Subject: hand-cranked flying horse for our school sessions

Hello,

We are a service company that runs mechanics lessons in schools, and we build our own demonstration equipment. We need a gear-driven automaton: a winged horse that flies when someone turns a handle. Pupils should be able to follow the movement by eye from the hand to the horse, so please don't box the works in. We want thirty a year.

One handle does everything. The horse rises and falls by at least 100 mm and stays level. In each rise and fall it gallops at least six strides, and its tail and wings move too. At one turn a second, a full rise and fall should take no more than 8 seconds, or the class loses interest.

It stands on an ordinary table, unclamped, and must stay put in normal turning. In every position it has to fit a display case 350 mm long, 200 mm wide and 460 mm high inside. Our staff carry several at once, so keep each under 750 g. It is used and stored indoors, at 10 to 35 °C.

Pupils will turn it under supervision. The hand on the handle should be kept off moving teeth. Sooner or later somebody will force it against a jam: allow for 0.15 N m at the handle without breakage.

Our workshop does filament printing and assembly by hand. The printer bed is 250 × 210 mm, and we have no machine tools. Small standard hardware can be bought in. This is a middle-priced item: cost matters, but it has to look good and run smoothly.

Regards,
Head of workshop

## Design

**1. What the horse has to do**

The brief asks for 100 mm of level rise, six strides per rise and fall, and a cycle within 8 s at 60 rpm. So a cycle may take at most eight turns. Two load cases matter:
- Normal turning. I estimate 0.05 N m at the worst of the lift, to be tested. On a 32 mm crank that is 0.05/0.032 = 1.6 N.
- The forced jam. 0.15/0.032 = 4.7 N at the grip.

**2. Lifting a level horse while still driving its legs**

A post in a vertical slide would keep the horse level. But its leg drive would have to stretch by at least 100 mm, through a telescoping shaft or a belt take-up. A single swinging arm keeps the drive length, but tilts the horse as it swings.

I choose a parallelogram: two upper and two lower bars, 45.3 mm apart in height, with a tip link that carries the horse's post. A row of gears runs along the upper bars. The first gear sits on the shaft that the upper bars hang on, and the last on the shaft that the tip link hangs on. No centre distance changes as the arm swings.

Two large gears could span the same arm, but each would be about 180 mm across, and the one at the tip would hide the horse.

**3. How long the arm is**

Module 3 gears with 12 teeth stand 36.3 mm apart, including 0.3 mm of play. Five spacings make an arm of 181.5 mm. At the same swing, one gear fewer gives 101 mm of rise, and one more brings the length to about 345 mm; neither leaves a margin. Module 2 would need six free gears instead of four for nearly the same reach.

Two rods, 111.5 mm long, work the lower bars from cranks of 45 mm throw, 157 mm out from the pivot. The arm swings from 3° to 48° above level, so the rise is 181.5 × (sin 48.4° − sin 3.0°) = 126 mm.

**4. Six turns, nine strides**

A 12-tooth pinion drives the 36-tooth lift gear. With the handle directly on that pinion, a lift takes three turns. The 18-tooth medium gear, which drives the row at 18:12, would then give only 4.5 strides. A 12:24 pair behind the frame doubles the turns:
- 2 × 3 = 6 turns a lift, or 6 s
- 6 × 18/12 = 9 strides

The medium gear and the lower bars share the handle's shaft, which saves a pivot. The lift gear, medium gear and row face the class; the handle and its 12:24 pair are on the far side. There the grip and the far lift rod work on plain crank arms, as full wheels would partly cover the pair.

**5. Legs, tail and wings from two small cranks**

The two tip gears carry pins at 8.5 mm radius. Crossed rods, 83 and 80 mm long, run in two planes to the near front and hind hooves. Each far leg is one piece with its axle, set 24° further under the body, so one rod works a pair.

The tail is keyed on the hind axle. A finger on it presses the wings' levers down and lifts the wings; their weight brings them back. This needs no further rods. The hind legs, tail and wings need an estimated 3 N mm at the hip, or 3/40 = 0.08 N at the hoof pin.

**6. Frame, shafts and a base that stays put**

Two 5 mm plates, 22 mm apart inside, carry the shafts at both sides of the arm. The lift shaft is 91 mm above the table, which leaves 17 mm between its 114 mm gear and the base.

Main shafts are 12 mm and the printed pins that moving pieces turn on are 6 to 10 mm, in plain bores 0.3 mm larger. That is enough for a slow hand drive, so there are no bought bearings.

The base is 230 × 160 × 16 mm, narrowed to 84 mm between its ends to save weight, with its feet 72 mm either side of the middle. I estimate that the weight acts 2 mm to the near side of the middle. An upward pull on the grip, 62 mm out, would tip the base over the near feet at about 5.7 N × 70/134 = 3.0 N, against 1.6 N in normal turning. Feet only 41 mm out would leave 5.7 × 39/103 = 2.2 N.

The base also reaches 20 mm further forward than back, because the low arm carries the horse out beyond the front feet. The weight then acts about 90 mm behind those feet. The worst pull on the grip, up and forward, acts 244 mm from them, so it tips the base at 5.7 × 90/244 = 2.1 N. Front feet 20 mm further back would leave 5.7 × 70/229 = 1.7 N, hardly more than normal turning.

**7. Where a forced handle bites**

- Lift pinion: it carries 0.30 N m, or 0.30/0.018 = 16.7 N at the teeth. Its weakest section is the 1.6 mm rim over the windows: 16.7 × 8.2/2 = 68 N mm on 2.6 mm³, about 27 MPa.
- Leg rods: 0.10 N m at a tip gear gives 0.10/0.0085 = 11.8 N.
- Hind rod's steel pin: 11.8 × 10 = 118 N mm on 2.65 mm³, or 45 MPa.
- Post, 5 × 5 mm: with a seized hip, the rod can pull about 42 mm away from where the post enters the body. That is 11.8 × 42 = 496 N mm on 20.8 mm³, or 24 MPa, and the rod's sideways offset adds to it.

Near a crank's dead centre the rod force rises well above these values.

**8. Making fifty-one shapes on a filament printer**

At thirty a year, moulds for 51 different pieces would never pay. All are printed in PLA, which is stiff and suits indoor use up to 35 °C.
- Plates, bars, gears and rods lie flat, so the main loads run within the layers.
- Shafts and pins stand upright, so that their journals come out round. This puts bending across the layers, so they are solid.
- The post lies on its side, so that the beads run round the corner of its foot.
- The base is sparse inside. Solid, it would weigh 230 cm² × 1.6 cm × 1.24 g/cm³ = 456 g, over half the allowance.
- The fixed gears seat on a flat with a 45° shoulder, which sets both place and angle without a jig. Those glued in place beside a bearing have a counterbore that takes up stray glue.

Bought parts: four rubber feet, two 2 × 20 mm steel dowels for the wings, and four headed 3 mm steel pins for the leg rods. There are no motors, cables or hoses.

**9. Assembly order**

1. Stick on the feet; glue the frame plates into the base and tie their rear posts.
2. Fit the pinion shaft with its two gears.
3. Glue the upper bars together on the four row pins, which line up their bores. Hang them and add the pivot gear.
4. Dowel and glue the lower bars together and place them. Pass the handle shaft through, then add the medium gear.
5. Fit the tip link with its post, then the lift shaft with its crank arm, the lift gear and the rods.
6. Fit and cap the row gears. Mesh the tip gears with their pin seats mirrored.
7. Glue the body's layers. Once set, slide in the tail and add hind legs, wings and front legs.
8. Glue the horse on its post. Pin on the front rod, then the hind rod, and try six turns.

One end of each main shaft is glued aside and sets before it enters its bearings.

**10. Check against the brief**

- Rise of 100 mm, level: met, 126 mm.
- Six strides: met, nine. Tail and wings move with them.
- Cycle within 8 s: met, 6 s at 60 rpm.
- Case 350 × 200 × 460 mm: met; at most about 310 × 168 × 414 mm over all positions, grip and wings included. That is without the slip clutch and guards, which may add at most 200 − 168 = 32 mm to the width; to be checked again with them.
- Under 750 g: estimated at 580 g, without the slip clutch and guards asked for below; to be summed again with them, and weighed.
- Stays put in normal turning: on paper it tips at 2.1 N over the front feet and 3.0 N over the near ones, against 1.6 N; to be tested.
- Jam at 0.15 N m: missed. An upward 4.7 N tips the base, and a pupil's other hand may not be there to hold it. No base that fits the case would cure that: even feet 100 mm out give only 5.7 × 98/162 = 3.4 N. The release must wait for a slip clutch at the handle that carries the 0.05 N m of normal turning yet lets go before the base tips, at 2.1 × 0.032 = 0.067 N m. Its build and its room on the handle's shaft have to be worked out. The strength is to be tested too, with the post and lift pinion watched and jams tried near dead centre.
- Hand off the teeth: a 12 mm stand-off and a 24 mm guard protect the hand on the grip, and the teeth of the 12:24 pair lie 21 mm behind that guard; to be tested with pupils.
- Visible works: partly met. Nothing is boxed in, but the handle and its 12:24 pair are best seen from the far side, and the other gears from the near side. Whether pupils can walk round it, or it may be turned about in the lesson, has to be asked of the workshop. The price of not boxing it in is that the meshes are open, so supervision matters. It won't stop every finger, and keeping stray fingers out is missed: clear guards must cover the meshes before release too, and their room beside the rods has to be worked out.
- Printer bed: met; the base is 240 × 170 mm with its brim, and a frame plate is 171 × 176 mm.
- Thirty a year: suits printing; hours to be tested.
- Looks and smooth running: not shown yet. The teeth overlap well enough on paper, with a contact ratio of at least 1.27; the printed finish and the feel at the handle are to be judged on a first build.
- Middle price: not costed; filament, bought parts and hours have to be added up before release.

The model doesn't have the slip clutch and the clear guards yet.

Trade-offs I accept: the glued build doesn't come apart for repair. The 2.4 mm wings won't stand a hard knock.

Still open: there is no brake, and the slip clutch won't hold the arm, so it may sink when the handle is let go. That turns the meshes with no hand on the grip, so the clear guards must keep fingers out then too.

design.py (build123d, millimetres) builds the pieces and their assembly, and ends with product, the parts list, where each made piece names the folder of its shop programs. Its other words: bodies: what moves as one, the first standing still; joins: how the copies of a body hold; joints: a tree, each at 0 in the pose drawn; holds_by: the pair that keeps a setting, or hand, or load; stops: copies that meet at the end of a range; loops: pins that close a linkage; couples: gears, screws, belts and cables; followers: pushed along until they touch; order: each copy with the way it comes from, and how far; show: about six seconds of the product at work; yearly: how many are made in a year; spec: the ratings, loads, sizes and flows of such a product. Part 1 of 2:

FILE: design.py
"""A hand crank lifts a winged horse on a parallelogram arm, and a row of gears works its legs, tail and wings."""

from math import acos, atan, atan2, cos, degrees, dist, pi, radians, sin, tan

from build123d import *


# Fits of printed pieces
RUN = 0.3  # a running bore over its pin
GLUE = 0.2  # a glued seat over its pin or tenon
GAP = 0.4  # end play between pieces that move
LEAD = 0.4  # lead-in chamfer of bores and pins
ROD_CLEAR = 2  # between a rod and the teeth that it sweeps over

# Shafts and pins are round wherever they run. A hub is keyed on a flat that ends in a 45 degree shoulder:
# pushed home on it, the hub has its place along the shaft and its angle
SHAFT_D, PIN_D, SMALL_PIN_D = 12, 8, 6
FLAT = {SHAFT_D: 1.6, PIN_D: 1, SMALL_PIN_D: 0.8}  # depth of the flat
KEY_L = 6  # length of the flat in a hub
TRAP_W, TRAP_L = 0.8, 4  # a counterbore in the hubs that are glued in place keeps glue out of the bearing
HEAD_RIM, HEAD_H = 2, 2  # the head that stops a pin
SPIGOT_D, SPIGOT_L = 4, 2  # a pin's cap is glued on this, against a shoulder that sets the end play

# Teeth
MODULE, PRESSURE_ANGLE, GEAR_T = 3, 20, 6
SMALL_TEETH, MEDIUM_TEETH, REDUCTION_TEETH, LIFT_TEETH = 12, 18, 24, 36
THINNING = 0.05  # off each tooth
MESH_PLAY = 0.3  # added to each centre distance; the backlash is 0.32 in all
SMALL_FLANK_H, FLANK_H = 3, 2.5  # of the involute above the pitch circle: contact ratio 1.32 in the row, 1.27 at the least
DEDENDUM = 1.3 * MODULE
TIP_ROUND, ROOT_ROUND = 0.5, 1.3  # height of the rounded tip and root
LIFT_TOOTH_LEAD = 2.5  # from the lift gear's crank spoke to the next tooth

# Wheel webs: radius of the middle, inner radius of the rim, spokes, spoke width
SMALL_WEB = (8.5, 12.5, 3, 9)
MEDIUM_WEB = (12, 20.5, 3, 8)
REDUCTION_WEB = (12, 27.5, 4, 5)
LIFT_WEB = (12.5, 44, 4, 6)
SMALL_HUB_D, SHAFT_HUB_D = 15, 17
TIP_GEAR_FLOOR = 2  # over the shaft's end
THRUST_BOSS_H = 2  # the short hub of the far gears
HANDLE_CRANK_BOSS_H = 3  # keeps the arm off the reduction gear's teeth

# Base and frame
BASE_L, BASE_W, BASE_H, BASE_R = 230, 160, 16, 1.5
BASE_X = -10  # its middle: it reaches forward, under the horse
WAIST_W, TOE_L = 84, 24  # width between the ends, and length of each end at full width
FOOT_D, FOOT_H, FOOT_TIP_D = 10, 3, 8.4  # self-adhesive rubber feet
FOOT_INSET, FOOT_RECESS = 8, 2
BASE_TOP = FOOT_H - FOOT_RECESS + BASE_H
PLATE_T = 5
FRAME_HALF, GEAR_FACE, FAR_CRANK_FACE = 16, 30, 38  # outer faces of frame, near gears and far lift crank, from the middle plane
RAIL_W, SILL_H, FRAME_FILLET, RAIL_BLEND, UPRIGHT_TOP_R = 20, 20, 2, 10, 7.5
LIFT_AXIS, TIE_AXIS = (-59, 91), (92, 108)  # (x, z) at the top of the front and the rear post
REDUCTION_SLOPE = 46  # of the rail from the pinion's shaft up to the handle's
TAB_L, TAB_H, TAB_X = 30, 10, (-45, 67)
TIE_SPACER_D = 17

# Arm
ARM_ANGLE = 22  # above level, as drawn
ROW_PINS = 4
UPPER_BAR_W, LOWER_BAR_W, LOWER_EYE_D = 16, 12, 18
TIP_LINK_W, TIP_LINK_END_W = 17, 13
LIFT_THROW, LIFT_ROD_L, LIFT_ROD_AT = 45, 111.5, 157  # crank radius; rod between its pins; cross pin from the bar's pivot
LIFT_ROD_W, LIFT_ROD_EYE_D, PIN_BOSS_D = 12, 13, 13
LIFT_ROD_BOSS_D = 10  # passes inside the lift pinion's teeth
CROSS_PIN_PROUD = 1
RIB_W, RIB_AT = 4, (26, 145)  # cross ribs between the lower bars, from their pivot
UPPER_BOSS_D, LOWER_BOSS_D = 13, 12  # between the bars
DOWEL_D, DOWEL_DEPTH, DOWEL_BOSS_D = 5, 5, 9  # one in each rib

# Caps: diameter, height of the rim, height in all
SHAFT_CAP, GEAR_CAP, PIN_CAP = (16, 3, 6), (13.5, 2.5, 5.5), (12, 2.8, 4)
CRANK_COLLAR_D = 10  # a ring, in which the crank pin's spigot shows
CAP_EDGE_R, CAP_CROWN = 1, 0.3
CAP_SEAT = 2.4

# Handle, on the far side
CRANK_R, GRIP_D, GRIP_L, GRIP_PIN_D = 32, 16, 32, 10
STANDOFF_L, GUARD_D, GUARD_T = 12, 24, 2  # these keep the fingers off the teeth and spokes

# Horse; its outlines are measured from the post's centre line at the height of the hip
POST_W = 5
POST_FOOT_H, POST_TENON_H = 10, 7
HORSE_RISE = 67.5  # hip above the tip gears
CORE_T, SIDE_T = 7, 2.5  # the body's layers
LEG_T, TAIL_T = 4, 6
STUB_L = 21  # the core's tongue in front of the post ends this far under the hip
SOCKET_TOP = -4.5
SHOULDER, HIP, EYE = (-24.5, -1.5), (16.5, 0), (-38.5, 25.5)
EYE_D, EYE_PROUD, AXLE_PROUD, HIP_END_D = 3.2, 1, 1, 5
SHOULDER_JOURNAL_D, HIP_JOURNAL_D, HIP_SQUARE = 7, 12, 6
SEAT_FLOOR = 1.2  # under the hip's square and the rods' pins
BODY_DOWEL, BODY_DOWEL_DEPTH = (-12, -3), 1.6
FAR_LEG_LAG = 24  # degrees further under the body than the near legs
LEG_THROW, LEG_PIN_LEAD = 8.5, 7.5  # the tip gears' crank radius, and the pin's angle from a tooth
FRONT_ROD_L, HIND_ROD_L, LEG_ROD_W = 83, 80, 5.8
LEG_ROD_T = 4
FRONT_REACH, HIND_REACH = 25.5, 40  # from a leg's axle to its hoof pin
ROD_PIN_D, ROD_PIN_HEAD_D, ROD_PIN_HEAD_H = 3, 5, 1  # ISO 2341 A headed steel pin
FRONT_PIN_L, HIND_PIN_L = 12, 18
ROD_PIN_TRAP = 0.6  # a countersink at the mouth of the pin's seat takes up spare glue
HOOF_BOSS_D, CRANK_BOSS_D = 6.4, 8  # round the pins' seats

# Wings
WING_T, WING_RISE, WING_Z = 2.4, 20, 5  # thickness; degrees above level as drawn; hinge above the hip
WING_PIN_D, WING_PIN_L = 2, 20  # ISO 2338 dowel pin
KNUCKLE_R, KNUCKLE_L = 2.4, 3
LUG_X = (-11.6, 1.6)
LEVER_L, LEVER_TIP_R, WING_RIB_L = 7.3, 0.8, 9  # the wing's lever and the rib that backs it, from the hinge
FINGER_L, FINGER_TIP_T, FINGER_NECK_L, FINGER_NECK_T, TAIL_HUB_R = 16, 1.6, 10, 3, 6
WINDOW_Z = (-1, 9)  # for the wing's lever; the sill falls away inward
# Degrees downward, from the window's sill to its head. The finger uses 0 to 54, and can force a wing on to neither stop:
# it slips past the lever's tip before the sill, and leaves the lever at the head
WING_RANGE = [-23.5, 60.5]

# Outlines: runs of points; a run of two is a straight line, a longer one a curve
CORNER_R, FEATHER_R = 0.6, 0.5
BODY_OUTLINE = [
    [(-42.8, 36), (-41, 35.5)], [(-41, 35.5), (-38.5, 32.8), (-36, 32.8), (-31.5, 34.6), (-25.5, 34.7), (-19.8, 35)],  # ear and poll
    [(-19.8, 35), (-19.8, 33.4)], [(-19.8, 33.4), (-23, 32.8)], [(-23, 32.8), (-23, 31.2)], [(-23, 31.2), (-18, 30.6), (-11, 27), (-5.5, 22)],  # mane
    [(-5.5, 22), (2, 20.2)], [(2, 20.2), (2, 18.6)], [(2, 18.6), (-3, 18.5)], [(-3, 18.5), (0.5, 15.8), (4, 13.5), (9, 11.9), (16.5, 11.3),  # withers and back
     (23.5, 8), (26.5, 0), (23.5, -8), (16.5, -11), (11.5, -10), (7, -8.2), (2.5, -9), (-7.5, -10.4), (-16.5, -8.4), (-24.5, -7.2), (-29.6, -4), (-29.4, 3), (-27.8, 8), (-28.6, 13), (-30.5, 19)],  # rump, belly and chest
    [(-30.5, 19), (-33, 17), (-36.7, 12.5), (-38.7, 9)], [(-38.7, 9), (-41.7, 9.8), (-43.8, 12.5), (-43, 17), (-41.3, 21)],  # jaw and muzzle
    [(-41.3, 21), (-42.3, 25.5), (-41, 30), (-41.3, 32.5), (-42.8, 36)],  # brow
]
FRONT_LEG_OUTLINE = [  # from the shoulder
    [(-22, -7.8), (-21.8, -4), (-21, -0.8), (-17.7, 1.4), (-13.7, 1.5), (-8.7, -0.3), (-4.5, -3.3), (0, -4.8), (3.5, -3.3), (4.8, 0), (3.4, 3.3), (0, 4.7),
     (-6.5, 5.3), (-14.5, 6.8), (-17.7, 6), (-21.7, 3.2), (-26.7, -1.4), (-30.5, -7.8)],
    [(-30.5, -7.8), (-22, -7.8)],
]
HIND_LEG_OUTLINE = [  # from the hip
    [(26.2, 3.7), (22.2, 1.4), (16.7, -0.4), (13.5, 0.2), (10.2, 4.4), (6.2, 8.8), (1.2, 10.2), (-4.6, 8.3), (-9, 4.3), (-10.3, 0), (-8.3, -4.8), (-3.3, -8.9), (2.2, -10.7), (9.2, -10.3), (16.2, -8.8), (22.2, -5.8), (26.7, -4.8), (29.7, -7.5), (32, -12.7), (34.5, -18)],
    [(34.5, -18), (38.7, -20.7)], [(38.7, -20.7), (42, -12.3)], [(42, -12.3), (36.2, -9.8), (31.7, -4.3), (28.2, 1.8), (26.2, 3.7)],
]
TAIL_OUTLINE = [  # from the hip
    [(-2.5, 3), (-1, 9), (1, 12), (3.5, 14.5), (7, 18.5)], [(7, 18.5), (9, 17)], [(9, 17), (13.5, 21.5)], [(13.5, 21.5), (15, 19.5)],
    [(15, 19.5), (18.5, 21.5), (22, 25.5), (22.5, 32)], [(22.5, 32), (24.5, 31.3)], [(24.5, 31.3), (26, 32.5)], [(26, 32.5), (27.3, 30.3)], [(27.3, 30.3), (29, 30.6)],
    [(29, 30.6), (29.8, 28.4)], [(29.8, 28.4), (32, 29.5)], [(32, 29.5), (32.7, 26.8)], [(32.7, 26.8), (29, 24.5), (22.5, 16.5), (17, 10.3), (13.5, 8.5), (9.5, 7), (3, 0)], [(3, 0), (-2.5, 3)],
]
CORE_ROOM = [(-0.5, -2.5), (9, -2.5), (13, -6.6), (23, -6.6), (23, -12), (30, -12), (30, 14), (13, 14), (13, 10.4), (7.5, 11.2), (5, 12), (3, 12), (-0.5, 9)]
WING_EDGE = [(-13.8, 10), (-15.3, 18.8), (-12.4, 30.4), (-9.6, 40.5), (-6.3, 47), (0.8, 55.6)]  # leading edge, from the hinge
FEATHER_TIPS = [(3.6, 53.4), (5.4, 50.4), (6.6, 47.2), (7.3, 43.8), (7.7, 40.4), (8.1, 37), (8.1, 33.5), (7.8, 30), (5.4, 25), (6.8, 20.5), (8.4, 16.3), (9.2, 11.8), (8, 6.5)]
FEATHER_CUT = (-1.5, -0.9)  # from midway between two tips to the notch between them


def polar(origin, radius, angle):
    return origin[0] + radius * cos(radians(angle)), origin[1] + radius * sin(radians(angle))


def bearing(a, b):
    return degrees(atan2(b[1] - a[1], b[0] - a[0]))


def offset_by(a, b, sign=1):
    return a[0] + sign * b[0], a[1] + sign * b[1]


def knee(a, from_a, b, from_b, side):
    """Where two links meet that hang on a and b; side 1 is left of the line from a to b."""
    span = dist(a, b)
    return polar(a, from_a, bearing(a, b) + side * degrees(acos((from_a**2 + span**2 - from_b**2) / (2 * from_a * span))))


def centres(teeth_a, teeth_b):
    return MODULE * (teeth_a + teeth_b) / 2 + MESH_PLAY


def meshed(angle, teeth, mate_teeth, toward_mate, near):
    """The angle of a tooth of the mating gear, the one closest to near."""
    pitch = 360 / mate_teeth
    tooth = toward_mate + 180 + pitch / 2 + (toward_mate - angle) * teeth / mate_teeth
    return tooth + pitch * round((near - tooth) / pitch)


# Axes, as (x, z)
ROW_PITCH = centres(SMALL_TEETH, SMALL_TEETH)
ARM_L, ARM_SPACING, ARM_WAY = (ROW_PINS + 1) * ROW_PITCH, centres(SMALL_TEETH, MEDIUM_TEETH), 180 - ARM_ANGLE
PINION_AXIS = polar(LIFT_AXIS, centres(SMALL_TEETH, LIFT_TEETH), 0)
LOWER_PIVOT = polar(PINION_AXIS, centres(SMALL_TEETH, REDUCTION_TEETH), REDUCTION_SLOPE)
UPPER_PIVOT = polar(LOWER_PIVOT, ARM_SPACING, 90)
ROW_AXES = [polar(UPPER_PIVOT, k * ROW_PITCH, ARM_WAY) for k in range(1, ROW_PINS + 1)]
REAR_TIP_AXIS, TIP_PIN_AXIS = polar(UPPER_PIVOT, ARM_L, ARM_WAY), polar(LOWER_PIVOT, ARM_L, ARM_WAY)
FRONT_TIP_AXIS, POST_FOOT = polar(REAR_TIP_AXIS, ROW_PITCH, 180), polar(REAR_TIP_AXIS, ROW_PITCH / 2, 180)
CROSS_PIN_AXIS = polar(LOWER_PIVOT, LIFT_ROD_AT, ARM_WAY)
CRANK_PIN_AXIS = knee(LIFT_AXIS, LIFT_THROW, CROSS_PIN_AXIS, LIFT_ROD_L, -1)
HORSE = polar(POST_FOOT, HORSE_RISE, 90)
SHOULDER_AXIS, HIP_AXIS = offset_by(HORSE, SHOULDER), offset_by(HORSE, HIP)
FEET = [(BASE_X + i * (BASE_L / 2 - FOOT_INSET), j * (BASE_W / 2 - FOOT_INSET)) for i in (-1, 1) for j in (-1, 1)]  # as (x, y)

# Timing: the angle of one spoke and its tooth on each gear, as drawn
LIFT_ANGLE = bearing(LIFT_AXIS, CRANK_PIN_AXIS)
PINION_ANGLE = meshed(LIFT_ANGLE + LIFT_TOOTH_LEAD, LIFT_TEETH, SMALL_TEETH, 0, 90)
MEDIUM_ANGLE, REDUCTION_ANGLE, HANDLE_ANGLE = 57, 62, -56
HANDLE_PINION_ANGLE = meshed(REDUCTION_ANGLE, REDUCTION_TEETH, SMALL_TEETH, REDUCTION_SLOPE, HANDLE_ANGLE)
FIRST_SPOKE, *ROW_SPOKES, LAST_SPOKE = 40, 90, 0, 90, 90, 150, 15  # roughly, from the pivot gear to the front tip gear
ROW_ANGLES = [meshed(MEDIUM_ANGLE, MEDIUM_TEETH, SMALL_TEETH, 90, FIRST_SPOKE)]
for spoke in ROW_SPOKES:
    ROW_ANGLES.append(meshed(ROW_ANGLES[-1], SMALL_TEETH, SMALL_TEETH, ARM_WAY, spoke))
PIVOT_ANGLE, *ROW_ANGLES, REAR_TIP_ANGLE = ROW_ANGLES
FRONT_TIP_ANGLE = meshed(REAR_TIP_ANGLE, SMALL_TEETH, SMALL_TEETH, 180, LAST_SPOKE)
GRIP_AXIS = polar(LOWER_PIVOT, CRANK_R, HANDLE_ANGLE)
FRONT_CRANK = polar(REAR_TIP_AXIS, LEG_THROW, REAR_TIP_ANGLE + LEG_PIN_LEAD)
HIND_CRANK = polar(FRONT_TIP_AXIS, LEG_THROW, FRONT_TIP_ANGLE + LEG_PIN_LEAD)
FRONT_HOOF = knee(FRONT_CRANK, FRONT_ROD_L, SHOULDER_AXIS, FRONT_REACH, 1)
HIND_HOOF = knee(HIND_CRANK, HIND_ROD_L, HIP_AXIS, HIND_REACH, -1)

# Layers, as distances from the middle plane
FRAME_IN = FRAME_HALF - PLATE_T
BAR_OUT = FRAME_IN - GAP
HUB_END = FRAME_HALF + GAP
HUB_L = GEAR_FACE - HUB_END
CAP_IN = GEAR_FACE + GAP
TIP_SHAFT_OUT = GEAR_FACE - TIP_GEAR_FLOOR - GAP
ROD_OUT, FAR_ROD_OUT = GEAR_FACE + ROD_CLEAR + PLATE_T, FAR_CRANK_FACE + ROD_CLEAR + PLATE_T
FRONT_ROD_IN = GEAR_FACE + ROD_CLEAR
HIND_ROD_IN = FRONT_ROD_IN + HIND_PIN_L - FRONT_PIN_L
FAR_GEAR_L, HANDLE_CRANK_L = GEAR_T + THRUST_BOSS_H, GEAR_T + HANDLE_CRANK_BOSS_H
REDUCTION_FACE = HUB_END + FAR_GEAR_L
HANDLE_CRANK_FACE = REDUCTION_FACE + HANDLE_CRANK_L
GRIP_IN = HANDLE_CRANK_FACE + STANDOFF_L + GAP
HORSE_Y = -FRAME_HALF - CORE_T / 2
BODY_HALF = CORE_T / 2 + SIDE_T
LEG_OUT = GEAR_FACE + HORSE_Y  # the near legs' faces lie in the plane of the gears'
LEG_IN = LEG_OUT - LEG_T
HIP_JOURNAL_L = LEG_IN - TAIL_T / 2
HINGE_OUT = BODY_HALF + GAP + KNUCKLE_R
ROD_PIN_SEAT = FRONT_PIN_L - GAP - LEG_ROD_T - ROD_CLEAR
LEVER_X = LUG_X[1] + GAP
LEVER_SLOPE = radians(WING_RISE) + 2 * atan((KNUCKLE_R - LEVER_TIP_R) / LEVER_L)  # of its upper face, as drawn
FINGER_Z = WING_Z + KNUCKLE_R / cos(LEVER_SLOPE) - (HINGE_OUT - TAIL_T / 2) * tan(LEVER_SLOPE)


def keyed(d, play=0.0, flat_at=0.0):
    """The section of a shaft at its flat, or with play of its seat; the flat faces flat_at."""
    with BuildSketch() as section:
        Circle((d + play) / 2)
        with Locations(Rot(0, 0, flat_at) * Pos(d - FLAT[d] + play / 2, 0)):
            Rectangle(d, 2 * d, mode=Mode.SUBTRACT)
    return section.sketch


def disc(d):
    with BuildSketch() as section:
        Circle(d / 2)
    return section.sketch


def square(side, angle=0.0):
    with BuildSketch() as section:
        Rectangle(side, side, rotation=angle)
    return section.sketch


def bore(section, at, z0, z1, mouths=(0, 1)):
    """What a bore takes away between two heights, with a lead-in at the lower (0) and the upper (1) mouth."""
    with BuildPart() as tool:
        extrude(Pos(*at, z0) * section, amount=z1 - z0)
        if 0 in mouths:
            extrude(Pos(*at, z0 + LEAD) * section, amount=LEAD, dir=(0, 0, -1), taper=-45)
        if 1 in mouths:
            extrude(Pos(*at, z1 - LEAD) * section, amount=LEAD, taper=-45)
    return tool.part


def flat(d, z0, z1, play=0.0):
    """What a flat toward +x takes from a shaft between two heights, with a shoulder beyond each; with play, what fills it in a hub."""
    x, rise = d / 2 - FLAT[d] + play / 2, FLAT[d] + 2 * LEAD
    low, high = z0 - play / 2, z1 + play / 2
    with BuildPart() as tool:
        with BuildSketch(Plane.XZ):
            Polygon((x, low), (x + rise, low - rise), (x + rise, high + rise), (x, high), align=None)
        extrude(amount=d, both=True)
    return tool.part


def hub_seat(d, length, flat_at=0.0, key_l=KEY_L, trap=False):
    """A hub's bore from its outer face: the key, its shoulder and a round pilot, then the glue trap if it has one."""
    pilot_end = length - TRAP_L if trap else length
    with BuildPart() as tool:
        add(bore(disc(d + GLUE), (0, 0), 0, pilot_end, mouths=(1,)))
        add(Rot(0, 0, flat_at) * flat(d, 0, key_l, GLUE), mode=Mode.SUBTRACT)
        add(bore(keyed(d, GLUE, flat_at), (0, 0), 0, key_l, mouths=(0,)))
        if trap:
            extrude(Pos(0, 0, pilot_end) * disc(d + 2 * TRAP_W), amount=TRAP_L)
    return tool.part


def rod_pin_seat(at):
    """Blind, from a face on z = 0; the pin's tip stops on its floor, which sets the rod's end play."""
    with BuildPart() as tool:
        extrude(Pos(*at) * disc(ROD_PIN_D + GLUE), amount=ROD_PIN_SEAT)
        extrude(Pos(*at) * disc(ROD_PIN_D + GLUE + 2 * ROD_PIN_TRAP), amount=ROD_PIN_TRAP, taper=45)
    return tool.part


def link(a, width_a, b, width_b):
    """A bar with round ends about two points."""
    side = degrees(acos((width_a - width_b) / 2 / dist(a, b)))
    way = bearing(a, b)
    rim_a = [polar(a, width_a / 2, way + turn) for turn in (side, 180, -side)]
    rim_b = [polar(b, width_b / 2, way + turn) for turn in (-side, 0, side)]
    with BuildSketch() as bar:
        with BuildLine():
            ThreePointArc(*rim_a)
            Line(rim_a[2], rim_b[0])
            ThreePointArc(*rim_b)
            Line(rim_b[2], rim_a[0])
        make_face()
    return bar.sketch


def outline(runs):
    with BuildSketch() as shape:
        with BuildLine():
            for run in runs:
                Line(*run) if len(run) == 2 else Spline(*run)
        make_face()
        fillet(shape.vertices(), CORNER_R)
    return shape.sketch


def toothed(teeth):
    """Involute teeth with round tips and roots; one tooth points along +x."""
    pitch_r, alpha = MODULE * teeth / 2, radians(PRESSURE_ANGLE)
    base_r, root_r = pitch_r * cos(alpha), pitch_r - DEDENDUM
    tip_r = pitch_r + (SMALL_FLANK_H if teeth == SMALL_TEETH else FLANK_H) + TIP_ROUND
    thickness = MODULE * pi / 2 - THINNING

    def flank(r, middle, side):
        roll = acos(min(base_r / r, 1))
        return polar((0, 0), r, middle + side * degrees(thickness / 2 / pitch_r + tan(alpha) - alpha - tan(roll) + roll))

    foot_r = root_r + ROOT_ROUND
    start_r = max(base_r, foot_r)
    radii = [start_r + (tip_r - TIP_ROUND - start_r) * share for share in (0, 0.1, 0.3, 0.6, 1)]
    with BuildSketch() as wheel:
        with BuildLine():
            for middle in (360 * k / teeth for k in range(teeth)):
                for side in (-1, 1):
                    Spline(*[flank(r, middle, side) for r in radii])
                    if start_r > foot_r:
                        Line(flank(foot_r, middle, side), flank(start_r, middle, side))
                ThreePointArc(flank(radii[-1], middle, -1), polar((0, 0), tip_r, middle), flank(radii[-1], middle, 1))
                ThreePointArc(flank(foot_r, middle, 1), polar((0, 0), root_r, middle + 180 / teeth), flank(foot_r, middle + 360 / teeth, -1))
        make_face()
    return wheel.sketch


def wheel(rim, web, hub_d, hub_l, seat, pin_boss=None):
    """A spoked wheel with its face on z = 0 and its hub above; one spoke lies along +x."""
    middle_r, rim_r, spokes, spoke_w = web
    with BuildPart() as part:
        extrude(rim, amount=GEAR_T, dir=(0, 0, 1))
        with BuildSketch():
            Circle(rim_r)
            Circle(middle_r, mode=Mode.SUBTRACT)
            with PolarLocations(rim_r / 2 + 1, spokes):
                Rectangle(rim_r, spoke_w, mode=Mode.SUBTRACT)
            if pin_boss:
                add(pin_boss, mode=Mode.SUBTRACT)
        extrude(amount=GEAR_T, mode=Mode.SUBTRACT)
        with BuildSketch():
            Circle(hub_d / 2)
        extrude(amount=hub_l)
        add(seat, mode=Mode.SUBTRACT)
    return part.part


def crank_wheel(rim, web, hub_l, seat, throw=LIFT_THROW, pin_d=SMALL_PIN_D, boss_d=PIN_BOSS_D):
    """A wheel with a boss for a crank pin on its first spoke."""
    with BuildPart() as part:
        add(wheel(rim, web, 2 * web[0], hub_l, seat, Pos(throw, 0) * disc(boss_d)))
        add(bore(disc(pin_d + GLUE), (throw, 0), 0, GEAR_T), mode=Mode.SUBTRACT)
    return part.part


def crank_arm(hub_d, hub_l, seat, throw, pin_d, boss_d):
    """A plain arm along +x with its face on z = 0, its hub above, and a crank pin's boss at its end."""
    with BuildPart() as part:
        extrude(link((0, 0), hub_d, (throw, 0), boss_d), amount=GEAR_T, dir=(0, 0, 1))
        extrude(disc(hub_d), amount=hub_l)
        add(seat, mode=Mode.SUBTRACT)
        add(bore(disc(pin_d + GLUE), (throw, 0), 0, GEAR_T), mode=Mode.SUBTRACT)
    return part.part


def shaft(d, length, near_flat, far_flat):
    """A round shaft along z from its near end, with a flat toward +x at each end."""
    with BuildPart() as part:
        extrude(disc(d), amount=length)
        add([flat(d, 0, near_flat), flat(d, length - far_flat, length)], mode=Mode.SUBTRACT)
        chamfer([edge for end in part.faces().filter_by(Plane.XY) for edge in end.edges()], LEAD)
    return part.part


def capped_pin(d, length, head=True):
    """A round pin along z from 0 to its shoulder, with a spigot for the cap; the head lies below z = 0."""
    with BuildPart() as part:
        extrude(disc(d), amount=length)
        extrude(Pos(0, 0, length) * disc(SPIGOT_D), amount=SPIGOT_L)
        if head:
            extrude(disc(d + 2 * HEAD_RIM), amount=-HEAD_H)
        rims = part.edges().filter_by(GeomType.CIRCLE).sort_by(Axis.Z)
        chamfer([rims[0], rims[-1]], LEAD)
    return part.part


def cap(sizes, pin_d):
    d, rim_h, height = sizes
    with BuildPart() as part:
        with BuildSketch(Plane.XZ) as section:
            with BuildLine():
                Polyline((0, height), (0, 0), (d / 2, 0), (d / 2, rim_h))
                SagittaArc((d / 2, rim_h), (0, height), -CAP_CROWN)
            make_face()
            fillet(section.vertices().group_by(Axis.X)[-1].sort_by(Axis.Y)[-1], CAP_EDGE_R)
        revolve(axis=Axis.Z)
        add(bore(disc(pin_d + GLUE), (0, 0), 0, CAP_SEAT, mouths=(0,)), mode=Mode.SUBTRACT)
    return part.part


def dowel(d, length, lead=LEAD):
    with BuildPart() as part:
        extrude(disc(d), amount=length)
        chamfer(part.edges().filter_by(GeomType.CIRCLE), lead)
    return part.part


def make_base():
    with BuildSketch() as mortise:
        Rectangle(TAB_L + 2 * GLUE, PLATE_T + GLUE)
    with BuildPart() as part:
        with BuildSketch() as plan:
            with Locations((BASE_X, 0)):
                Rectangle(BASE_L - TOE_L, WAIST_W)
            with Locations(*[(BASE_X + i * (BASE_L - TOE_L) / 2, 0) for i in (-1, 1)]):
                Rectangle(TOE_L, BASE_W)
            fillet(plan.vertices(), BASE_R)
        extrude(amount=BASE_H)
        chamfer(part.edges().filter_by(Axis.Z, reverse=True), LEAD)
        for x in TAB_X:
            for side in (-1, 1):
                add(bore(mortise.sketch, (x, side * (FRAME_HALF - PLATE_T / 2)), BASE_H - TAB_H - GAP, BASE_H, mouths=(1,)), mode=Mode.SUBTRACT)
        for place in FEET:
            add(bore(disc(FOOT_D + 2 * GAP), place, 0, FOOT_RECESS, mouths=(0,)), mode=Mode.SUBTRACT)
    return part.part


def make_foot():
    with BuildPart() as part:
        Cone(FOOT_TIP_D / 2, FOOT_D / 2, FOOT_H, align=(Align.CENTER, Align.CENTER, Align.MAX))
    return part.part


def make_frame_plate():
    front, rear = LIFT_AXIS[0], TIE_AXIS[0]
    corners = [(front, BASE_TOP), LIFT_AXIS, PINION_AXIS, LOWER_PIVOT, TIE_AXIS, (rear, BASE_TOP)]
    with BuildPart() as part:
        with BuildSketch() as plate:
            for a, b in zip(corners, corners[1:]):
                add(link(a, RAIL_W, b, RAIL_W))
            add(link(LOWER_PIVOT, RAIL_W, UPPER_PIVOT, 2 * UPRIGHT_TOP_R))
            with Locations(((front + rear) / 2, BASE_TOP)):
                Rectangle(rear - front + RAIL_W, SILL_H, align=(Align.CENTER, Align.MIN))
                Rectangle(BASE_L, RAIL_W, align=(Align.CENTER, Align.MAX), mode=Mode.SUBTRACT)
            fillet([v for v in plate.vertices() if abs(v.Y - BASE_TOP - SILL_H) < 0.01 and front < v.X < rear], FRAME_FILLET)
            fillet(plate.vertices().sort_by_distance(polar(PINION_AXIS, RAIL_W / 2, 90))[0], RAIL_BLEND)
            with Locations(*[(x, BASE_TOP) for x in TAB_X]):
                Rectangle(TAB_L, TAB_H, align=(Align.CENTER, Align.MAX))
            chamfer(plate.vertices().group_by(Axis.Y)[0], 2 * LEAD)
        extrude(amount=PLATE_T)
        for axis in (LIFT_AXIS, PINION_AXIS, LOWER_PIVOT):
            add(bore(disc(SHAFT_D + RUN), axis, 0, PLATE_T), mode=Mode.SUBTRACT)
        add(bore(disc(SHAFT_D + GLUE), TIE_AXIS, 0, PLATE_T), mode=Mode.SUBTRACT)
        add(bore(disc(PIN_D + RUN), UPPER_PIVOT, 0, PLATE_T), mode=Mode.SUBTRACT)
    return part.part


def make_tie_spacer():
    with BuildPart() as part:
        extrude(disc(TIE_SPACER_D), amount=2 * FRAME_IN)
        add(bore(disc(SHAFT_D + GLUE), (0, 0), 0, 2 * FRAME_IN), mode=Mode.SUBTRACT)
    return part.part


def make_tie_pin():
    return dowel(SHAFT_D, 2 * (FRAME_HALF + CAP_SEAT))


def make_lift_shaft():
    """Its flat goes on between the frame's plates, and leaves only the two journals round."""
    half = BAR_OUT - FLAT[SHAFT_D]
    with BuildPart() as part:
        add(shaft(SHAFT_D, GEAR_FACE + FAR_CRANK_FACE, KEY_L, KEY_L))
        add(flat(SHAFT_D, GEAR_FACE - half, GEAR_FACE + half), mode=Mode.SUBTRACT)
    return part.part


def make_pinion_shaft():
    return shaft(SHAFT_D, SPIGOT_L + GEAR_FACE + REDUCTION_FACE, SPIGOT_L + KEY_L, KEY_L)


def make_handle_shaft():
    return shaft(SHAFT_D, 2 * SPIGOT_L + GEAR_FACE + HANDLE_CRANK_FACE, SPIGOT_L + KEY_L, SPIGOT_L + HANDLE_CRANK_L + KEY_L)


def make_pivot_shaft():
    length = HUB_END + GEAR_FACE
    with BuildPart() as part:
        add(capped_pin(PIN_D, length))
        add(flat(PIN_D, length - KEY_L, length), mode=Mode.SUBTRACT)
    return part.part


def make_row_pin():
    return capped_pin(PIN_D, BAR_OUT + CAP_IN)


def make_tip_pin():
    return capped_pin(PIN_D, 2 * FRAME_HALF)


def make_tip_shaft():
    with BuildPart() as part:
        add(capped_pin(PIN_D, TIP_SHAFT_OUT + HUB_END, head=False))
        add(flat(PIN_D, 0, KEY_L), mode=Mode.SUBTRACT)
    return part.part


def make_cross_pin():
    return shaft(PIN_D, CROSS_PIN_PROUD + ROD_OUT + FAR_ROD_OUT, CROSS_PIN_PROUD + KEY_L, KEY_L)


def make_crank_pin():
    return capped_pin(SMALL_PIN_D, GEAR_T + ROD_CLEAR + PLATE_T + GAP)


def make_grip_pin():
    """Its stand-off seats in the lead-in of the handle crank's bore, and carries the grip clear of the gears."""
    cone_z, top = GEAR_T - LEAD - GLUE / 2, GEAR_T + STANDOFF_L
    with BuildPart() as part:
        add(capped_pin(GRIP_PIN_D, top + GRIP_L + 2 * GAP, head=False))
        with BuildSketch(Plane.XZ):
            Polygon((0, cone_z), (GRIP_PIN_D / 2, cone_z), (GRIP_D / 2, cone_z + (GRIP_D - GRIP_PIN_D) / 2), (GRIP_D / 2, top), (0, top), align=None)
        revolve(axis=Axis.Z)
    return part.part


def make_bar_dowel():
    return dowel(DOWEL_D, 2 * DOWEL_DEPTH - GAP)


def make_shaft_cap():
    return cap(SHAFT_CAP, SHAFT_D)


def make_gear_cap():
    return cap(GEAR_CAP, SPIGOT_D)


def make_pin_cap():
    return cap(PIN_CAP, SPIGOT_D)


def make_crank_collar():
    with BuildPart() as part:
        extrude(disc(CRANK_COLLAR_D), amount=SPIGOT_L)
        fillet(part.edges().sort_by(Axis.Z)[-1], CAP_EDGE_R)
        add(bore(disc(SPIGOT_D + GLUE), (0, 0), 0, SPIGOT_L), mode=Mode.SUBTRACT)
    return part.part


def make_lift_gear():
    return crank_wheel(Rot(0, 0, -LIFT_TOOTH_LEAD) * toothed(LIFT_TEETH), LIFT_WEB, HUB_L, hub_seat(SHAFT_D, HUB_L, trap=True))


def make_far_lift_crank():
    hub_l = FAR_CRANK_FACE - HUB_END
    return crank_arm(2 * LIFT_WEB[0], hub_l, hub_seat(SHAFT_D, hub_l), LIFT_THROW, SMALL_PIN_D, PIN_BOSS_D)


def make_lift_pinion():
    return wheel(toothed(SMALL_TEETH), SMALL_WEB, SHAFT_HUB_D, HUB_L, hub_seat(SHAFT_D, HUB_L, PINION_ANGLE - REDUCTION_ANGLE, trap=True))


def make_medium_gear():
    return wheel(toothed(MEDIUM_TEETH), MEDIUM_WEB, SHAFT_HUB_D, HUB_L, hub_seat(SHAFT_D, HUB_L, MEDIUM_ANGLE - HANDLE_ANGLE, trap=True))


def make_reduction_gear():
    return wheel(toothed(REDUCTION_TEETH), REDUCTION_WEB, 2 * REDUCTION_WEB[0], FAR_GEAR_L, hub_seat(SHAFT_D, FAR_GEAR_L))


def make_handle_pinion():
    return wheel(toothed(SMALL_TEETH), SMALL_WEB, SHAFT_HUB_D, FAR_GEAR_L, hub_seat(SHAFT_D, FAR_GEAR_L, HANDLE_ANGLE - HANDLE_PINION_ANGLE))


def make_handle_crank():
    """Its hub stops on the handle pinion."""
    seat = bore(keyed(SHAFT_D, GLUE), (0, 0), 0, HANDLE_CRANK_L)
    return crank_arm(2 * REDUCTION_WEB[0], HANDLE_CRANK_L, seat, CRANK_R, GRIP_PIN_D, GRIP_D)


def make_pivot_gear():
    return wheel(toothed(SMALL_TEETH), SMALL_WEB, SMALL_HUB_D, HUB_L, hub_seat(PIN_D, HUB_L, trap=True))


def make_row_gear():
    """Its hub runs right in to the upper bar."""
    hub_l = GEAR_FACE - BAR_OUT - GAP
    return wheel(toothed(SMALL_TEETH), SMALL_WEB, SMALL_HUB_D, hub_l, bore(disc(PIN_D + RUN), (0, 0), 0, hub_l))


def make_tip_gear():
    crank = polar((0, 0), LEG_THROW, -LEG_PIN_LEAD)
    with BuildPart() as part:
        add(wheel(toothed(SMALL_TEETH), SMALL_WEB, SMALL_HUB_D, HUB_L, hub_seat(PIN_D, HUB_L, key_l=GEAR_FACE - TIP_SHAFT_OUT + KEY_L)))
        extrude(disc(PIN_D + 4 * LEAD), amount=TIP_GEAR_FLOOR)  # the shaft's seat is blind, as the rods sweep over it
        extrude(Pos(*crank) * disc(CRANK_BOSS_D), amount=ROD_PIN_SEAT + SEAT_FLOOR)
        add(rod_pin_seat(crank), mode=Mode.SUBTRACT)
    return part.part


def make_grip():
    """Turns on its pin; the guard at its inner end flares into it."""
    with BuildPart() as part:
        with BuildSketch(Plane.XZ):
            Polygon((0, 0), (GUARD_D / 2, 0), (GUARD_D / 2, GUARD_T), (GRIP_D / 2, GUARD_T + (GUARD_D - GRIP_D) / 2), (GRIP_D / 2, GRIP_L), (0, GRIP_L), align=None)
        revolve(axis=Axis.Z)
        rims = part.edges().filter_by(GeomType.CIRCLE).sort_by(Axis.Z)
        chamfer([rims[0], rims[-1]], 2 * LEAD)
        add(bore(disc(GRIP_PIN_D + RUN), (0, 0), 0, GRIP_L), mode=Mode.SUBTRACT)
    return part.part


def make_upper_bar():
    """Two of these meet at their bosses in the middle plane."""
    with BuildPart() as part:
        extrude(link((0, 0), UPPER_BAR_W, (ARM_L, 0), UPPER_BAR_W), amount=PLATE_T)
        with BuildSketch():
            with GridLocations(ROW_PITCH, 0, ROW_PINS + 2, 1, align=Align.MIN):
                Circle(UPPER_BOSS_D / 2)
        extrude(amount=BAR_OUT)
        for x in (0, ARM_L):
            add(bore(disc(PIN_D + RUN), (x, 0), 0, BAR_OUT), mode=Mode.SUBTRACT)
        for k in range(1, ROW_PINS + 1):
            add(bore(disc(PIN_D + GLUE), (k * ROW_PITCH, 0), 0, BAR_OUT), mode=Mode.SUBTRACT)
    return part.part


def make_lower_bar():
    """Two of these meet at their bosses and ribs in the middle plane; a dowel in each rib sets their bores in line."""
    with BuildPart() as part:
        extrude(link((0, 0), LOWER_BAR_W, (ARM_L, 0), LOWER_BAR_W), amount=PLATE_T)
        with BuildSketch():
            Circle(LOWER_EYE_D / 2)
            with Locations((LIFT_ROD_AT, 0), (ARM_L, 0)):
                Circle(LOWER_BOSS_D / 2)
            with Locations(*[(x, 0) for x in RIB_AT]):
                Rectangle(RIB_W, LOWER_BAR_W)
                Circle(DOWEL_BOSS_D / 2)
        extrude(amount=BAR_OUT)
        add(bore(disc(SHAFT_D + RUN), (0, 0), 0, BAR_OUT), mode=Mode.SUBTRACT)
        for x in (LIFT_ROD_AT, ARM_L):
            add(bore(disc(PIN_D + RUN), (x, 0), 0, BAR_OUT), mode=Mode.SUBTRACT)
        for x in RIB_AT:
            add(bore(disc(DOWEL_D + GLUE), (x, 0), BAR_OUT - DOWEL_DEPTH, BAR_OUT, mouths=(1,)), mode=Mode.SUBTRACT)
    return part.part


def lift_rod(face, flat_at):
    """Its sleeve reaches in to the lower bar, and its boss keeps it off the lift gear or the far crank."""
    sleeve_l, eye_l = face - FRAME_IN, PLATE_T + ROD_CLEAR - GAP
    with BuildPart() as part:
        with BuildSketch():
            add(link((0, 0), LIFT_ROD_W, (LIFT_ROD_L, 0), LIFT_ROD_W))
            with Locations((LIFT_ROD_L, 0)):
                Circle(LIFT_ROD_EYE_D / 2)
        extrude(amount=PLATE_T)
        extrude(Pos(LIFT_ROD_L, 0) * disc(LOWER_BOSS_D), amount=sleeve_l)
        extrude(disc(LIFT_ROD_BOSS_D), amount=eye_l)
        add(bore(disc(SMALL_PIN_D + RUN), (0, 0), 0, eye_l), mode=Mode.SUBTRACT)
        add(Pos(LIFT_ROD_L, 0) * hub_seat(PIN_D, sleeve_l, flat_at), mode=Mode.SUBTRACT)
    return part.part


def make_near_lift_rod():
    return lift_rod(ROD_OUT, 90)


def make_far_lift_rod():
    return lift_rod(FAR_ROD_OUT, -90)


def tip_plate(tenon_h):
    """One side of the tip link, about the rear tip gear's axis."""
    front, low = (-ROW_PITCH, 0), (0, -ARM_SPACING)
    with BuildSketch() as mortise:
        Rectangle(POST_W + GLUE, tenon_h + GLUE)
    with BuildPart() as part:
        with BuildSketch():
            add(link((0, 0), TIP_LINK_W, front, TIP_LINK_W))
            add(link((0, 0), TIP_LINK_W, low, TIP_LINK_END_W))
        extrude(amount=PLATE_T)
        for axis in ((0, 0), front):
            add(bore(disc(PIN_D + RUN), axis, 0, PLATE_T), mode=Mode.SUBTRACT)
        add(bore(disc(PIN_D + GLUE), low, 0, PLATE_T), mode=Mode.SUBTRACT)
        add(bore(mortise.sketch, (-ROW_PITCH / 2, 0), 0, PLATE_T), mode=Mode.SUBTRACT)
    return part.part


def make_near_tip_plate():
    return tip_plate(POST_FOOT_H)


def make_far_tip_plate():
    return tip_plate(POST_TENON_H)


def make_post():
    """The horse's post; its foot passes through the near tip plate and sets the far one."""
    with BuildPart() as part:
        with BuildSketch(Plane.YZ) as side:
            with Locations((-FRAME_HALF, -TIP_LINK_W / 2)):
                Rectangle(POST_W, TIP_LINK_W / 2 + HORSE_RISE + SOCKET_TOP, align=(Align.MAX, Align.MIN))
            with Locations((-FRAME_HALF, 0)):
                Rectangle(FRAME_HALF + FRAME_IN, POST_FOOT_H, align=(Align.MIN, Align.CENTER))
                Rectangle(2 * FRAME_HALF, POST_TENON_H, align=(Align.MIN, Align.CENTER))
            chamfer(side.vertices().group_by(Axis.X)[-1] + side.vertices().group_by(Axis.Y)[-1], LEAD)
        extrude(amount=POST_W / 2, both=True)
    return part.part


def make_body_core():
    """The body's middle layer, its far face on z = 0: room for the tail and the wing levers, and the post's socket."""
    with BuildPart() as part:
        with BuildSketch():
            add(outline(BODY_OUTLINE))
            Polygon(*CORE_ROOM, align=None, mode=Mode.SUBTRACT)
        extrude(amount=CORE_T, dir=(0, 0, 1))
        with BuildSketch(Plane.XY.offset(POST_W)):
            with Locations((0, SOCKET_TOP)):
                Rectangle(POST_W + GLUE, STUB_L + SOCKET_TOP, align=(Align.CENTER, Align.MAX))
        extrude(amount=CORE_T - POST_W)
        with BuildSketch():
            with Locations((0, SOCKET_TOP)):
                Rectangle(POST_W + GLUE, STUB_L, align=(Align.CENTER, Align.MAX))
        extrude(amount=POST_W + GLUE, mode=Mode.SUBTRACT)
        add(bore(disc(SHOULDER_JOURNAL_D + 2 * RUN), SHOULDER, 0, CORE_T), mode=Mode.SUBTRACT)
        for place in (EYE, BODY_DOWEL):
            add(bore(disc(EYE_D + GLUE), place, 0, CORE_T), mode=Mode.SUBTRACT)
    return part.part


def make_near_body_side():
    """Its inner face lies on z = 0; the lug carries the wing."""
    hinge, (sill, head) = HINGE_OUT - CORE_T / 2, WINDOW_Z
    with BuildPart() as part:
        extrude(outline(BODY_OUTLINE), amount=SIDE_T, dir=(0, 0, 1))
        with BuildSketch(Plane.YZ.offset(LUG_X[0])):
            with Locations((WING_Z, hinge)):
                Circle(KNUCKLE_R)
                Rectangle(2 * KNUCKLE_R, hinge - SIDE_T / 2, align=(Align.CENTER, Align.MAX))
        extrude(amount=LUG_X[1] - LUG_X[0])
        add(Plane.YZ * bore(disc(WING_PIN_D + RUN), (WING_Z, hinge), *LUG_X), mode=Mode.SUBTRACT)
        with BuildSketch(Plane.YZ.offset(LEVER_X - GAP)):
            Polygon((sill - SIDE_T, 0), (head, 0), (head, SIDE_T), (sill, SIDE_T), align=None)
        extrude(amount=KNUCKLE_L + 2 * GAP, mode=Mode.SUBTRACT)
        add(bore(disc(SHOULDER_JOURNAL_D + RUN), SHOULDER, 0, SIDE_T), mode=Mode.SUBTRACT)
        add(bore(disc(HIP_JOURNAL_D + RUN), HIP, 0, SIDE_T, mouths=(1,)), mode=Mode.SUBTRACT)
        add(bore(disc(EYE_D + GLUE), EYE, 0, SIDE_T, mouths=(0,)), mode=Mode.SUBTRACT)
        add(bore(disc(EYE_D + GLUE), BODY_DOWEL, 0, BODY_DOWEL_DEPTH, mouths=(0,)), mode=Mode.SUBTRACT)
    return part.part


def make_far_body_side():
    with BuildPart() as part:
        add(mirror(make_near_body_side(), Plane.XZ, mode=Mode.PRIVATE))
    return part.part


def make_eye_pin():
    """Locates the body's three layers; its ends are the eyes."""
    return dowel(EYE_D, 2 * (BODY_HALF + EYE_PROUD))


def make_body_dowel():
    return dowel(EYE_D, CORE_T + 2 * BODY_DOWEL_DEPTH - GAP)


def near_leg(runs, hoof):
    """Its inner face lies on z = 0; a boss behind the hoof holds the seat of the rod's pin."""
    with BuildPart() as part:
        extrude(outline(runs), amount=LEG_T, dir=(0, 0, 1))
        extrude(Pos(*hoof, LEG_T) * disc(HOOF_BOSS_D), amount=-ROD_PIN_SEAT - SEAT_FLOOR)
        add(Pos(*hoof, LEG_T) * Rot(180, 0, 0) * rod_pin_seat((0, 0)), mode=Mode.SUBTRACT)
    return part.part


def far_leg(runs, *steps):
    """Its outer face lies on z = 0, and the axle stands on it in steps: (section, how far past the body's middle it ends)."""
    with BuildPart() as part:
        extrude(outline(runs), amount=LEG_T, dir=(0, 0, 1))
        for section, end in steps:
            extrude(section, amount=LEG_OUT + end)
        chamfer(part.faces().sort_by(Axis.Z)[-1].edges(), LEAD)
    return part.part


def make_near_front_leg():
    """The axle's shoulder stops it, and shuts the glued seat off from the bearing."""
    with BuildPart() as part:
        add(near_leg(FRONT_LEG_OUTLINE, offset_by(FRONT_HOOF, SHOULDER_AXIS, -1)))
        add(bore(keyed(SMALL_PIN_D, GLUE), (0, 0), 0, LEG_T, mouths=(1,)), mode=Mode.SUBTRACT)
    return part.part


def make_far_front_leg():
    return far_leg(FRONT_LEG_OUTLINE, (disc(SHOULDER_JOURNAL_D), LEG_IN), (keyed(SMALL_PIN_D, flat_at=-FAR_LEG_LAG), LEG_OUT + AXLE_PROUD))


def make_near_hind_leg():
    """Its hub is the near journal, and stops on the tail; the glue stays inside it."""
    with BuildPart() as part:
        add(near_leg(HIND_LEG_OUTLINE, offset_by(HIND_HOOF, HIP_AXIS, -1)))
        extrude(disc(HIP_JOURNAL_D), amount=-HIP_JOURNAL_L)
        chamfer(part.faces().sort_by(Axis.Z)[0].edges(), LEAD)
        add(bore(square(HIP_SQUARE + GLUE), (0, 0), -HIP_JOURNAL_L, LEG_T - SEAT_FLOOR, mouths=(0,)), mode=Mode.SUBTRACT)
        add(bore(disc(HIP_END_D + GLUE), (0, 0), 0, LEG_T, mouths=(1,)), mode=Mode.SUBTRACT)
    return part.part


def make_far_hind_leg():
    """Its hub is the far journal; the square beyond it keys the tail and the near leg."""
    return far_leg(HIND_LEG_OUTLINE, (disc(HIP_JOURNAL_D), -TAIL_T / 2), (square(HIP_SQUARE, FAR_LEG_LAG), LEG_OUT - SEAT_FLOOR - GAP), (disc(HIP_END_D), LEG_OUT + AXLE_PROUD))


def make_tail():
    """Keyed dry on the hip's square, between the legs' hubs; its finger presses the wings' levers down."""
    with BuildPart() as part:
        with BuildSketch():
            add(outline(TAIL_OUTLINE))
            Circle(TAIL_HUB_R)
            Polygon((-FINGER_L, FINGER_Z), (-FINGER_NECK_L, FINGER_Z), (0, -TAIL_HUB_R / 2), (0, TAIL_HUB_R),
                    (-FINGER_NECK_L, FINGER_Z + FINGER_NECK_T), (-FINGER_L, FINGER_Z + FINGER_TIP_T), align=None)
        extrude(amount=TAIL_T, dir=(0, 0, 1))
        add(bore(square(HIP_SQUARE + GLUE), (0, 0), 0, TAIL_T), mode=Mode.SUBTRACT)
    return part.part

def make_near_wing():
    """Its hinge is the x axis, and its underside lies at z = KNUCKLE_R."""
    front, rear, root = LUG_X[0] - GAP - KNUCKLE_L, LEVER_X + KNUCKLE_L, KNUCKLE_R + GAP
    tips = [WING_EDGE[-1], *FEATHER_TIPS]
    feathers = [p for a, b in zip(tips, tips[1:]) for p in (a, offset_by(((a[0] + b[0]) / 2, (a[1] + b[1]) / 2), FEATHER_CUT))]
    with BuildPart() as part:
        with BuildSketch(Plane.XY.offset(KNUCKLE_R - WING_T)) as blade:
            with BuildLine():
                Spline(*WING_EDGE)
                Polyline(*feathers, tips[-1], (rear, root), (front, root), WING_EDGE[0])
            make_face()
            fillet([v for v in blade.vertices() if v.Y > root + 1], FEATHER_R)
        extrude(amount=WING_T, dir=(0, 0, 1))
        with BuildSketch(Plane.YZ.offset(front)):
            Circle(KNUCKLE_R)
            with Locations((-KNUCKLE_R / 2, KNUCKLE_R)):
                Rectangle(KNUCKLE_R / 2 + root, WING_T, align=(Align.MIN, Align.MAX))
        extrude(amount=KNUCKLE_L)
        with BuildSketch(Plane.YZ.offset(LEVER_X)):
            add(link((0, 0), 2 * KNUCKLE_R, (-LEVER_L, KNUCKLE_R - LEVER_TIP_R), 2 * LEVER_TIP_R))
            add(link((0, 0), 2 * KNUCKLE_R, (WING_RIB_L, KNUCKLE_R - WING_T / 2), WING_T))
        extrude(amount=KNUCKLE_L, dir=(1, 0, 0))
        add(Plane.YZ * bore(disc(WING_PIN_D + GLUE), (0, 0), front, rear, mouths=(0,)), mode=Mode.SUBTRACT)
    return part.part


def make_far_wing():
    with BuildPart() as part:
        add(mirror(make_near_wing(), Plane.XY, mode=Mode.PRIVATE))
    return part.part


def make_wing_pin():
    return dowel(WING_PIN_D, WING_PIN_L, 0.2)


def leg_rod(length, rod_in):
    """Its outer face lies on z = 0; a boss at each end reaches in to the gear and the hoof."""
    eye_l = LEG_ROD_T + rod_in - GEAR_FACE - GAP
    with BuildPart() as part:
        extrude(link((0, 0), LEG_ROD_W, (length, 0), LEG_ROD_W), amount=LEG_ROD_T)
        for x in (0, length):
            extrude(Pos(x, 0) * disc(LEG_ROD_W), amount=eye_l)
            add(bore(disc(ROD_PIN_D + RUN), (x, 0), 0, eye_l), mode=Mode.SUBTRACT)
    return part.part


def make_front_rod():
    return leg_rod(FRONT_ROD_L, FRONT_ROD_IN)


def make_hind_rod():
    return leg_rod(HIND_ROD_L, HIND_ROD_IN)


def rod_pin(length):
    """The head lies below z = 0."""
    with BuildPart() as part:
        extrude(disc(ROD_PIN_D), amount=length)
        extrude(disc(ROD_PIN_HEAD_D), amount=-ROD_PIN_HEAD_H)
        rims = part.edges().filter_by(GeomType.CIRCLE).sort_by(Axis.Z)
        chamfer([rims[0], rims[-1]], LEAD)
    return part.part


def make_front_rod_pin():
    return rod_pin(FRONT_PIN_L)


def make_hind_rod_pin():
    return rod_pin(HIND_PIN_L)


def toward(axis, y, angle=0.0):
    """A piece on an axis (x, z), with its z toward the near side; angle is anticlockwise as seen from there."""
    return Pos(axis[0], y, axis[1]) * Rot(90, 0, 0) * Rot(0, 0, angle)


def away(axis, y, angle=0.0):
    """The same, turned over: its z points to the far side."""
    return toward(axis, y, angle) * Rot(180, 0, 0)


def hinge_point(side, x=0.0):
    return [HORSE[0] + x, HORSE_Y + side * HINGE_OUT, HORSE[1] + WING_Z]


if __name__ == "__main__":
    frame_plate, upper_bar, lower_bar = make_frame_plate(), make_upper_bar(), make_lower_bar()
    shaft_cap, gear_cap, pin_cap, crank_collar = make_shaft_cap(), make_gear_cap(), make_pin_cap(), make_crank_collar()
    row_gear, tip_gear = make_row_gear(), make_tip_gear()
    row_pin, crank_pin, tip_shaft, bar_dowel = make_row_pin(), make_crank_pin(), make_tip_shaft(), make_bar_dowel()
    foot, wing_pin, front_rod_pin, hind_rod_pin = make_foot(), make_wing_pin(), make_front_rod_pin(), make_hind_rod_pin()
    rod_angle = bearing(CRANK_PIN_AXIS, CROSS_PIN_AXIS)
    tip_gears = [(REAR_TIP_AXIS, REAR_TIP_ANGLE), (FRONT_TIP_AXIS, FRONT_TIP_ANGLE)]
    wing_pin_x = (sum(LUG_X) - WING_PIN_L) / 2
    assembly = Compound(children=[
        Pos(0, 0, BASE_TOP - BASE_H) * make_base(),  # Base-1
        *[Pos(*place, FOOT_H) * foot for place in FEET],  # Foot
        *[toward((0, 0), y) * frame_plate for y in (-FRAME_IN, FRAME_HALF)],  # Frame plate
        away(TIE_AXIS, -FRAME_IN) * make_tie_spacer(),  # Tie spacer-1
        away(TIE_AXIS, -FRAME_HALF - CAP_SEAT) * make_tie_pin(),  # Tie pin-1
        toward(TIE_AXIS, -FRAME_HALF) * shaft_cap,  # Shaft cap-1
        away(TIE_AXIS, FRAME_HALF) * shaft_cap,  # Shaft cap-2
        away(PINION_AXIS, -GEAR_FACE - SPIGOT_L, REDUCTION_ANGLE) * make_pinion_shaft(),  # Pinion shaft-1
        away(PINION_AXIS, -GEAR_FACE, PINION_ANGLE) * make_lift_pinion(),  # Lift pinion-1
        toward(PINION_AXIS, REDUCTION_FACE, REDUCTION_ANGLE) * make_reduction_gear(),  # Reduction gear-1
        toward(PINION_AXIS, -GEAR_FACE) * shaft_cap,  # Shaft cap-3
        away(LOWER_PIVOT, -GEAR_FACE - SPIGOT_L, HANDLE_ANGLE) * make_handle_shaft(),  # Handle shaft-1
        away(LOWER_PIVOT, -GEAR_FACE, MEDIUM_ANGLE) * make_medium_gear(),  # Medium gear-1
        toward(LOWER_PIVOT, REDUCTION_FACE, HANDLE_PINION_ANGLE) * make_handle_pinion(),  # Handle pinion-1
        toward(LOWER_PIVOT, HANDLE_CRANK_FACE, HANDLE_ANGLE) * make_handle_crank(),  # Handle crank-1
        toward(LOWER_PIVOT, -GEAR_FACE) * shaft_cap,  # Shaft cap-4
        away(LOWER_PIVOT, HANDLE_CRANK_FACE) * shaft_cap,  # Shaft cap-5
        away(GRIP_AXIS, HANDLE_CRANK_FACE - GEAR_T) * make_grip_pin(),  # Grip pin-1
        away(GRIP_AXIS, GRIP_IN) * make_grip(),  # Grip-1
        away(LIFT_AXIS, -GEAR_FACE, LIFT_ANGLE) * make_lift_shaft(),  # Lift shaft-1
        away(LIFT_AXIS, -GEAR_FACE, LIFT_ANGLE) * make_lift_gear(),  # Lift gear-1
        toward(LIFT_AXIS, FAR_CRANK_FACE, LIFT_ANGLE) * make_far_lift_crank(),  # Far lift crank-1
        toward(CRANK_PIN_AXIS, GEAR_T - GEAR_FACE) * crank_pin,  # Crank pin-1
        away(CRANK_PIN_AXIS, FAR_CRANK_FACE - GEAR_T) * crank_pin,  # Crank pin-2
        toward(CRANK_PIN_AXIS, -ROD_OUT - GAP) * crank_collar,  # Crank collar-1
        away(CRANK_PIN_AXIS, FAR_ROD_OUT + GAP) * crank_collar,  # Crank collar-2
        away(CRANK_PIN_AXIS, -ROD_OUT, rod_angle) * make_near_lift_rod(),  # Near lift rod-1
        toward(CRANK_PIN_AXIS, FAR_ROD_OUT, rod_angle) * make_far_lift_rod(),  # Far lift rod-1
        away(CROSS_PIN_AXIS, -ROD_OUT - CROSS_PIN_PROUD, rod_angle - 90) * make_cross_pin(),  # Cross pin-1
        away(LOWER_PIVOT, -BAR_OUT, ARM_WAY) * lower_bar,  # Lower bar-1
        toward(LOWER_PIVOT, BAR_OUT, ARM_WAY) * lower_bar,  # Lower bar-2
        *[away(polar(LOWER_PIVOT, x, ARM_WAY), GAP / 2 - DOWEL_DEPTH) * bar_dowel for x in RIB_AT],  # Bar dowel
        away(UPPER_PIVOT, -BAR_OUT, ARM_WAY) * upper_bar,  # Upper bar-1
        toward(UPPER_PIVOT, BAR_OUT, ARM_WAY) * upper_bar,  # Upper bar-2
        toward(UPPER_PIVOT, HUB_END, PIVOT_ANGLE) * make_pivot_shaft(),  # Pivot shaft-1
        away(UPPER_PIVOT, -GEAR_FACE, PIVOT_ANGLE) * make_pivot_gear(),  # Pivot gear-1
        *[toward(axis, BAR_OUT) * row_pin for axis in ROW_AXES],  # Row pin
        *[away(axis, -GEAR_FACE, angle) * row_gear for axis, angle in zip(ROW_AXES, ROW_ANGLES)],  # Row gear
        *[toward(axis, -CAP_IN) * gear_cap for axis in ROW_AXES],  # Gear cap
        toward(UPPER_PIVOT, -GEAR_FACE) * gear_cap,  # Gear cap-5
        away(GRIP_AXIS, GRIP_IN + GRIP_L + GAP) * gear_cap,  # Gear cap-6
        toward(REAR_TIP_AXIS, -FRAME_IN) * make_near_tip_plate(),  # Near tip plate-1
        toward(REAR_TIP_AXIS, FRAME_HALF) * make_far_tip_plate(),  # Far tip plate-1
        Pos(POST_FOOT[0], 0, POST_FOOT[1]) * make_post(),  # Post-1
        toward(TIP_PIN_AXIS, FRAME_HALF) * make_tip_pin(),  # Tip pin-1
        toward(TIP_PIN_AXIS, -FRAME_HALF) * pin_cap,  # Pin cap-1
        *[away(axis, -GEAR_FACE, angle) * tip_gear for axis, angle in tip_gears],  # Tip gear
        *[away(axis, -TIP_SHAFT_OUT, angle) * tip_shaft for axis, angle in tip_gears],  # Tip shaft
        *[away(axis, HUB_END) * pin_cap for axis, angle in tip_gears],  # Pin cap
        toward(HORSE, HORSE_Y + CORE_T / 2) * make_body_core(),  # Body core-1
        toward(HORSE, HORSE_Y - CORE_T / 2) * make_near_body_side(),  # Near body side-1
        away(HORSE, HORSE_Y + CORE_T / 2) * make_far_body_side(),  # Far body side-1
        away(offset_by(HORSE, EYE), HORSE_Y - BODY_HALF - EYE_PROUD) * make_eye_pin(),  # Eye pin-1
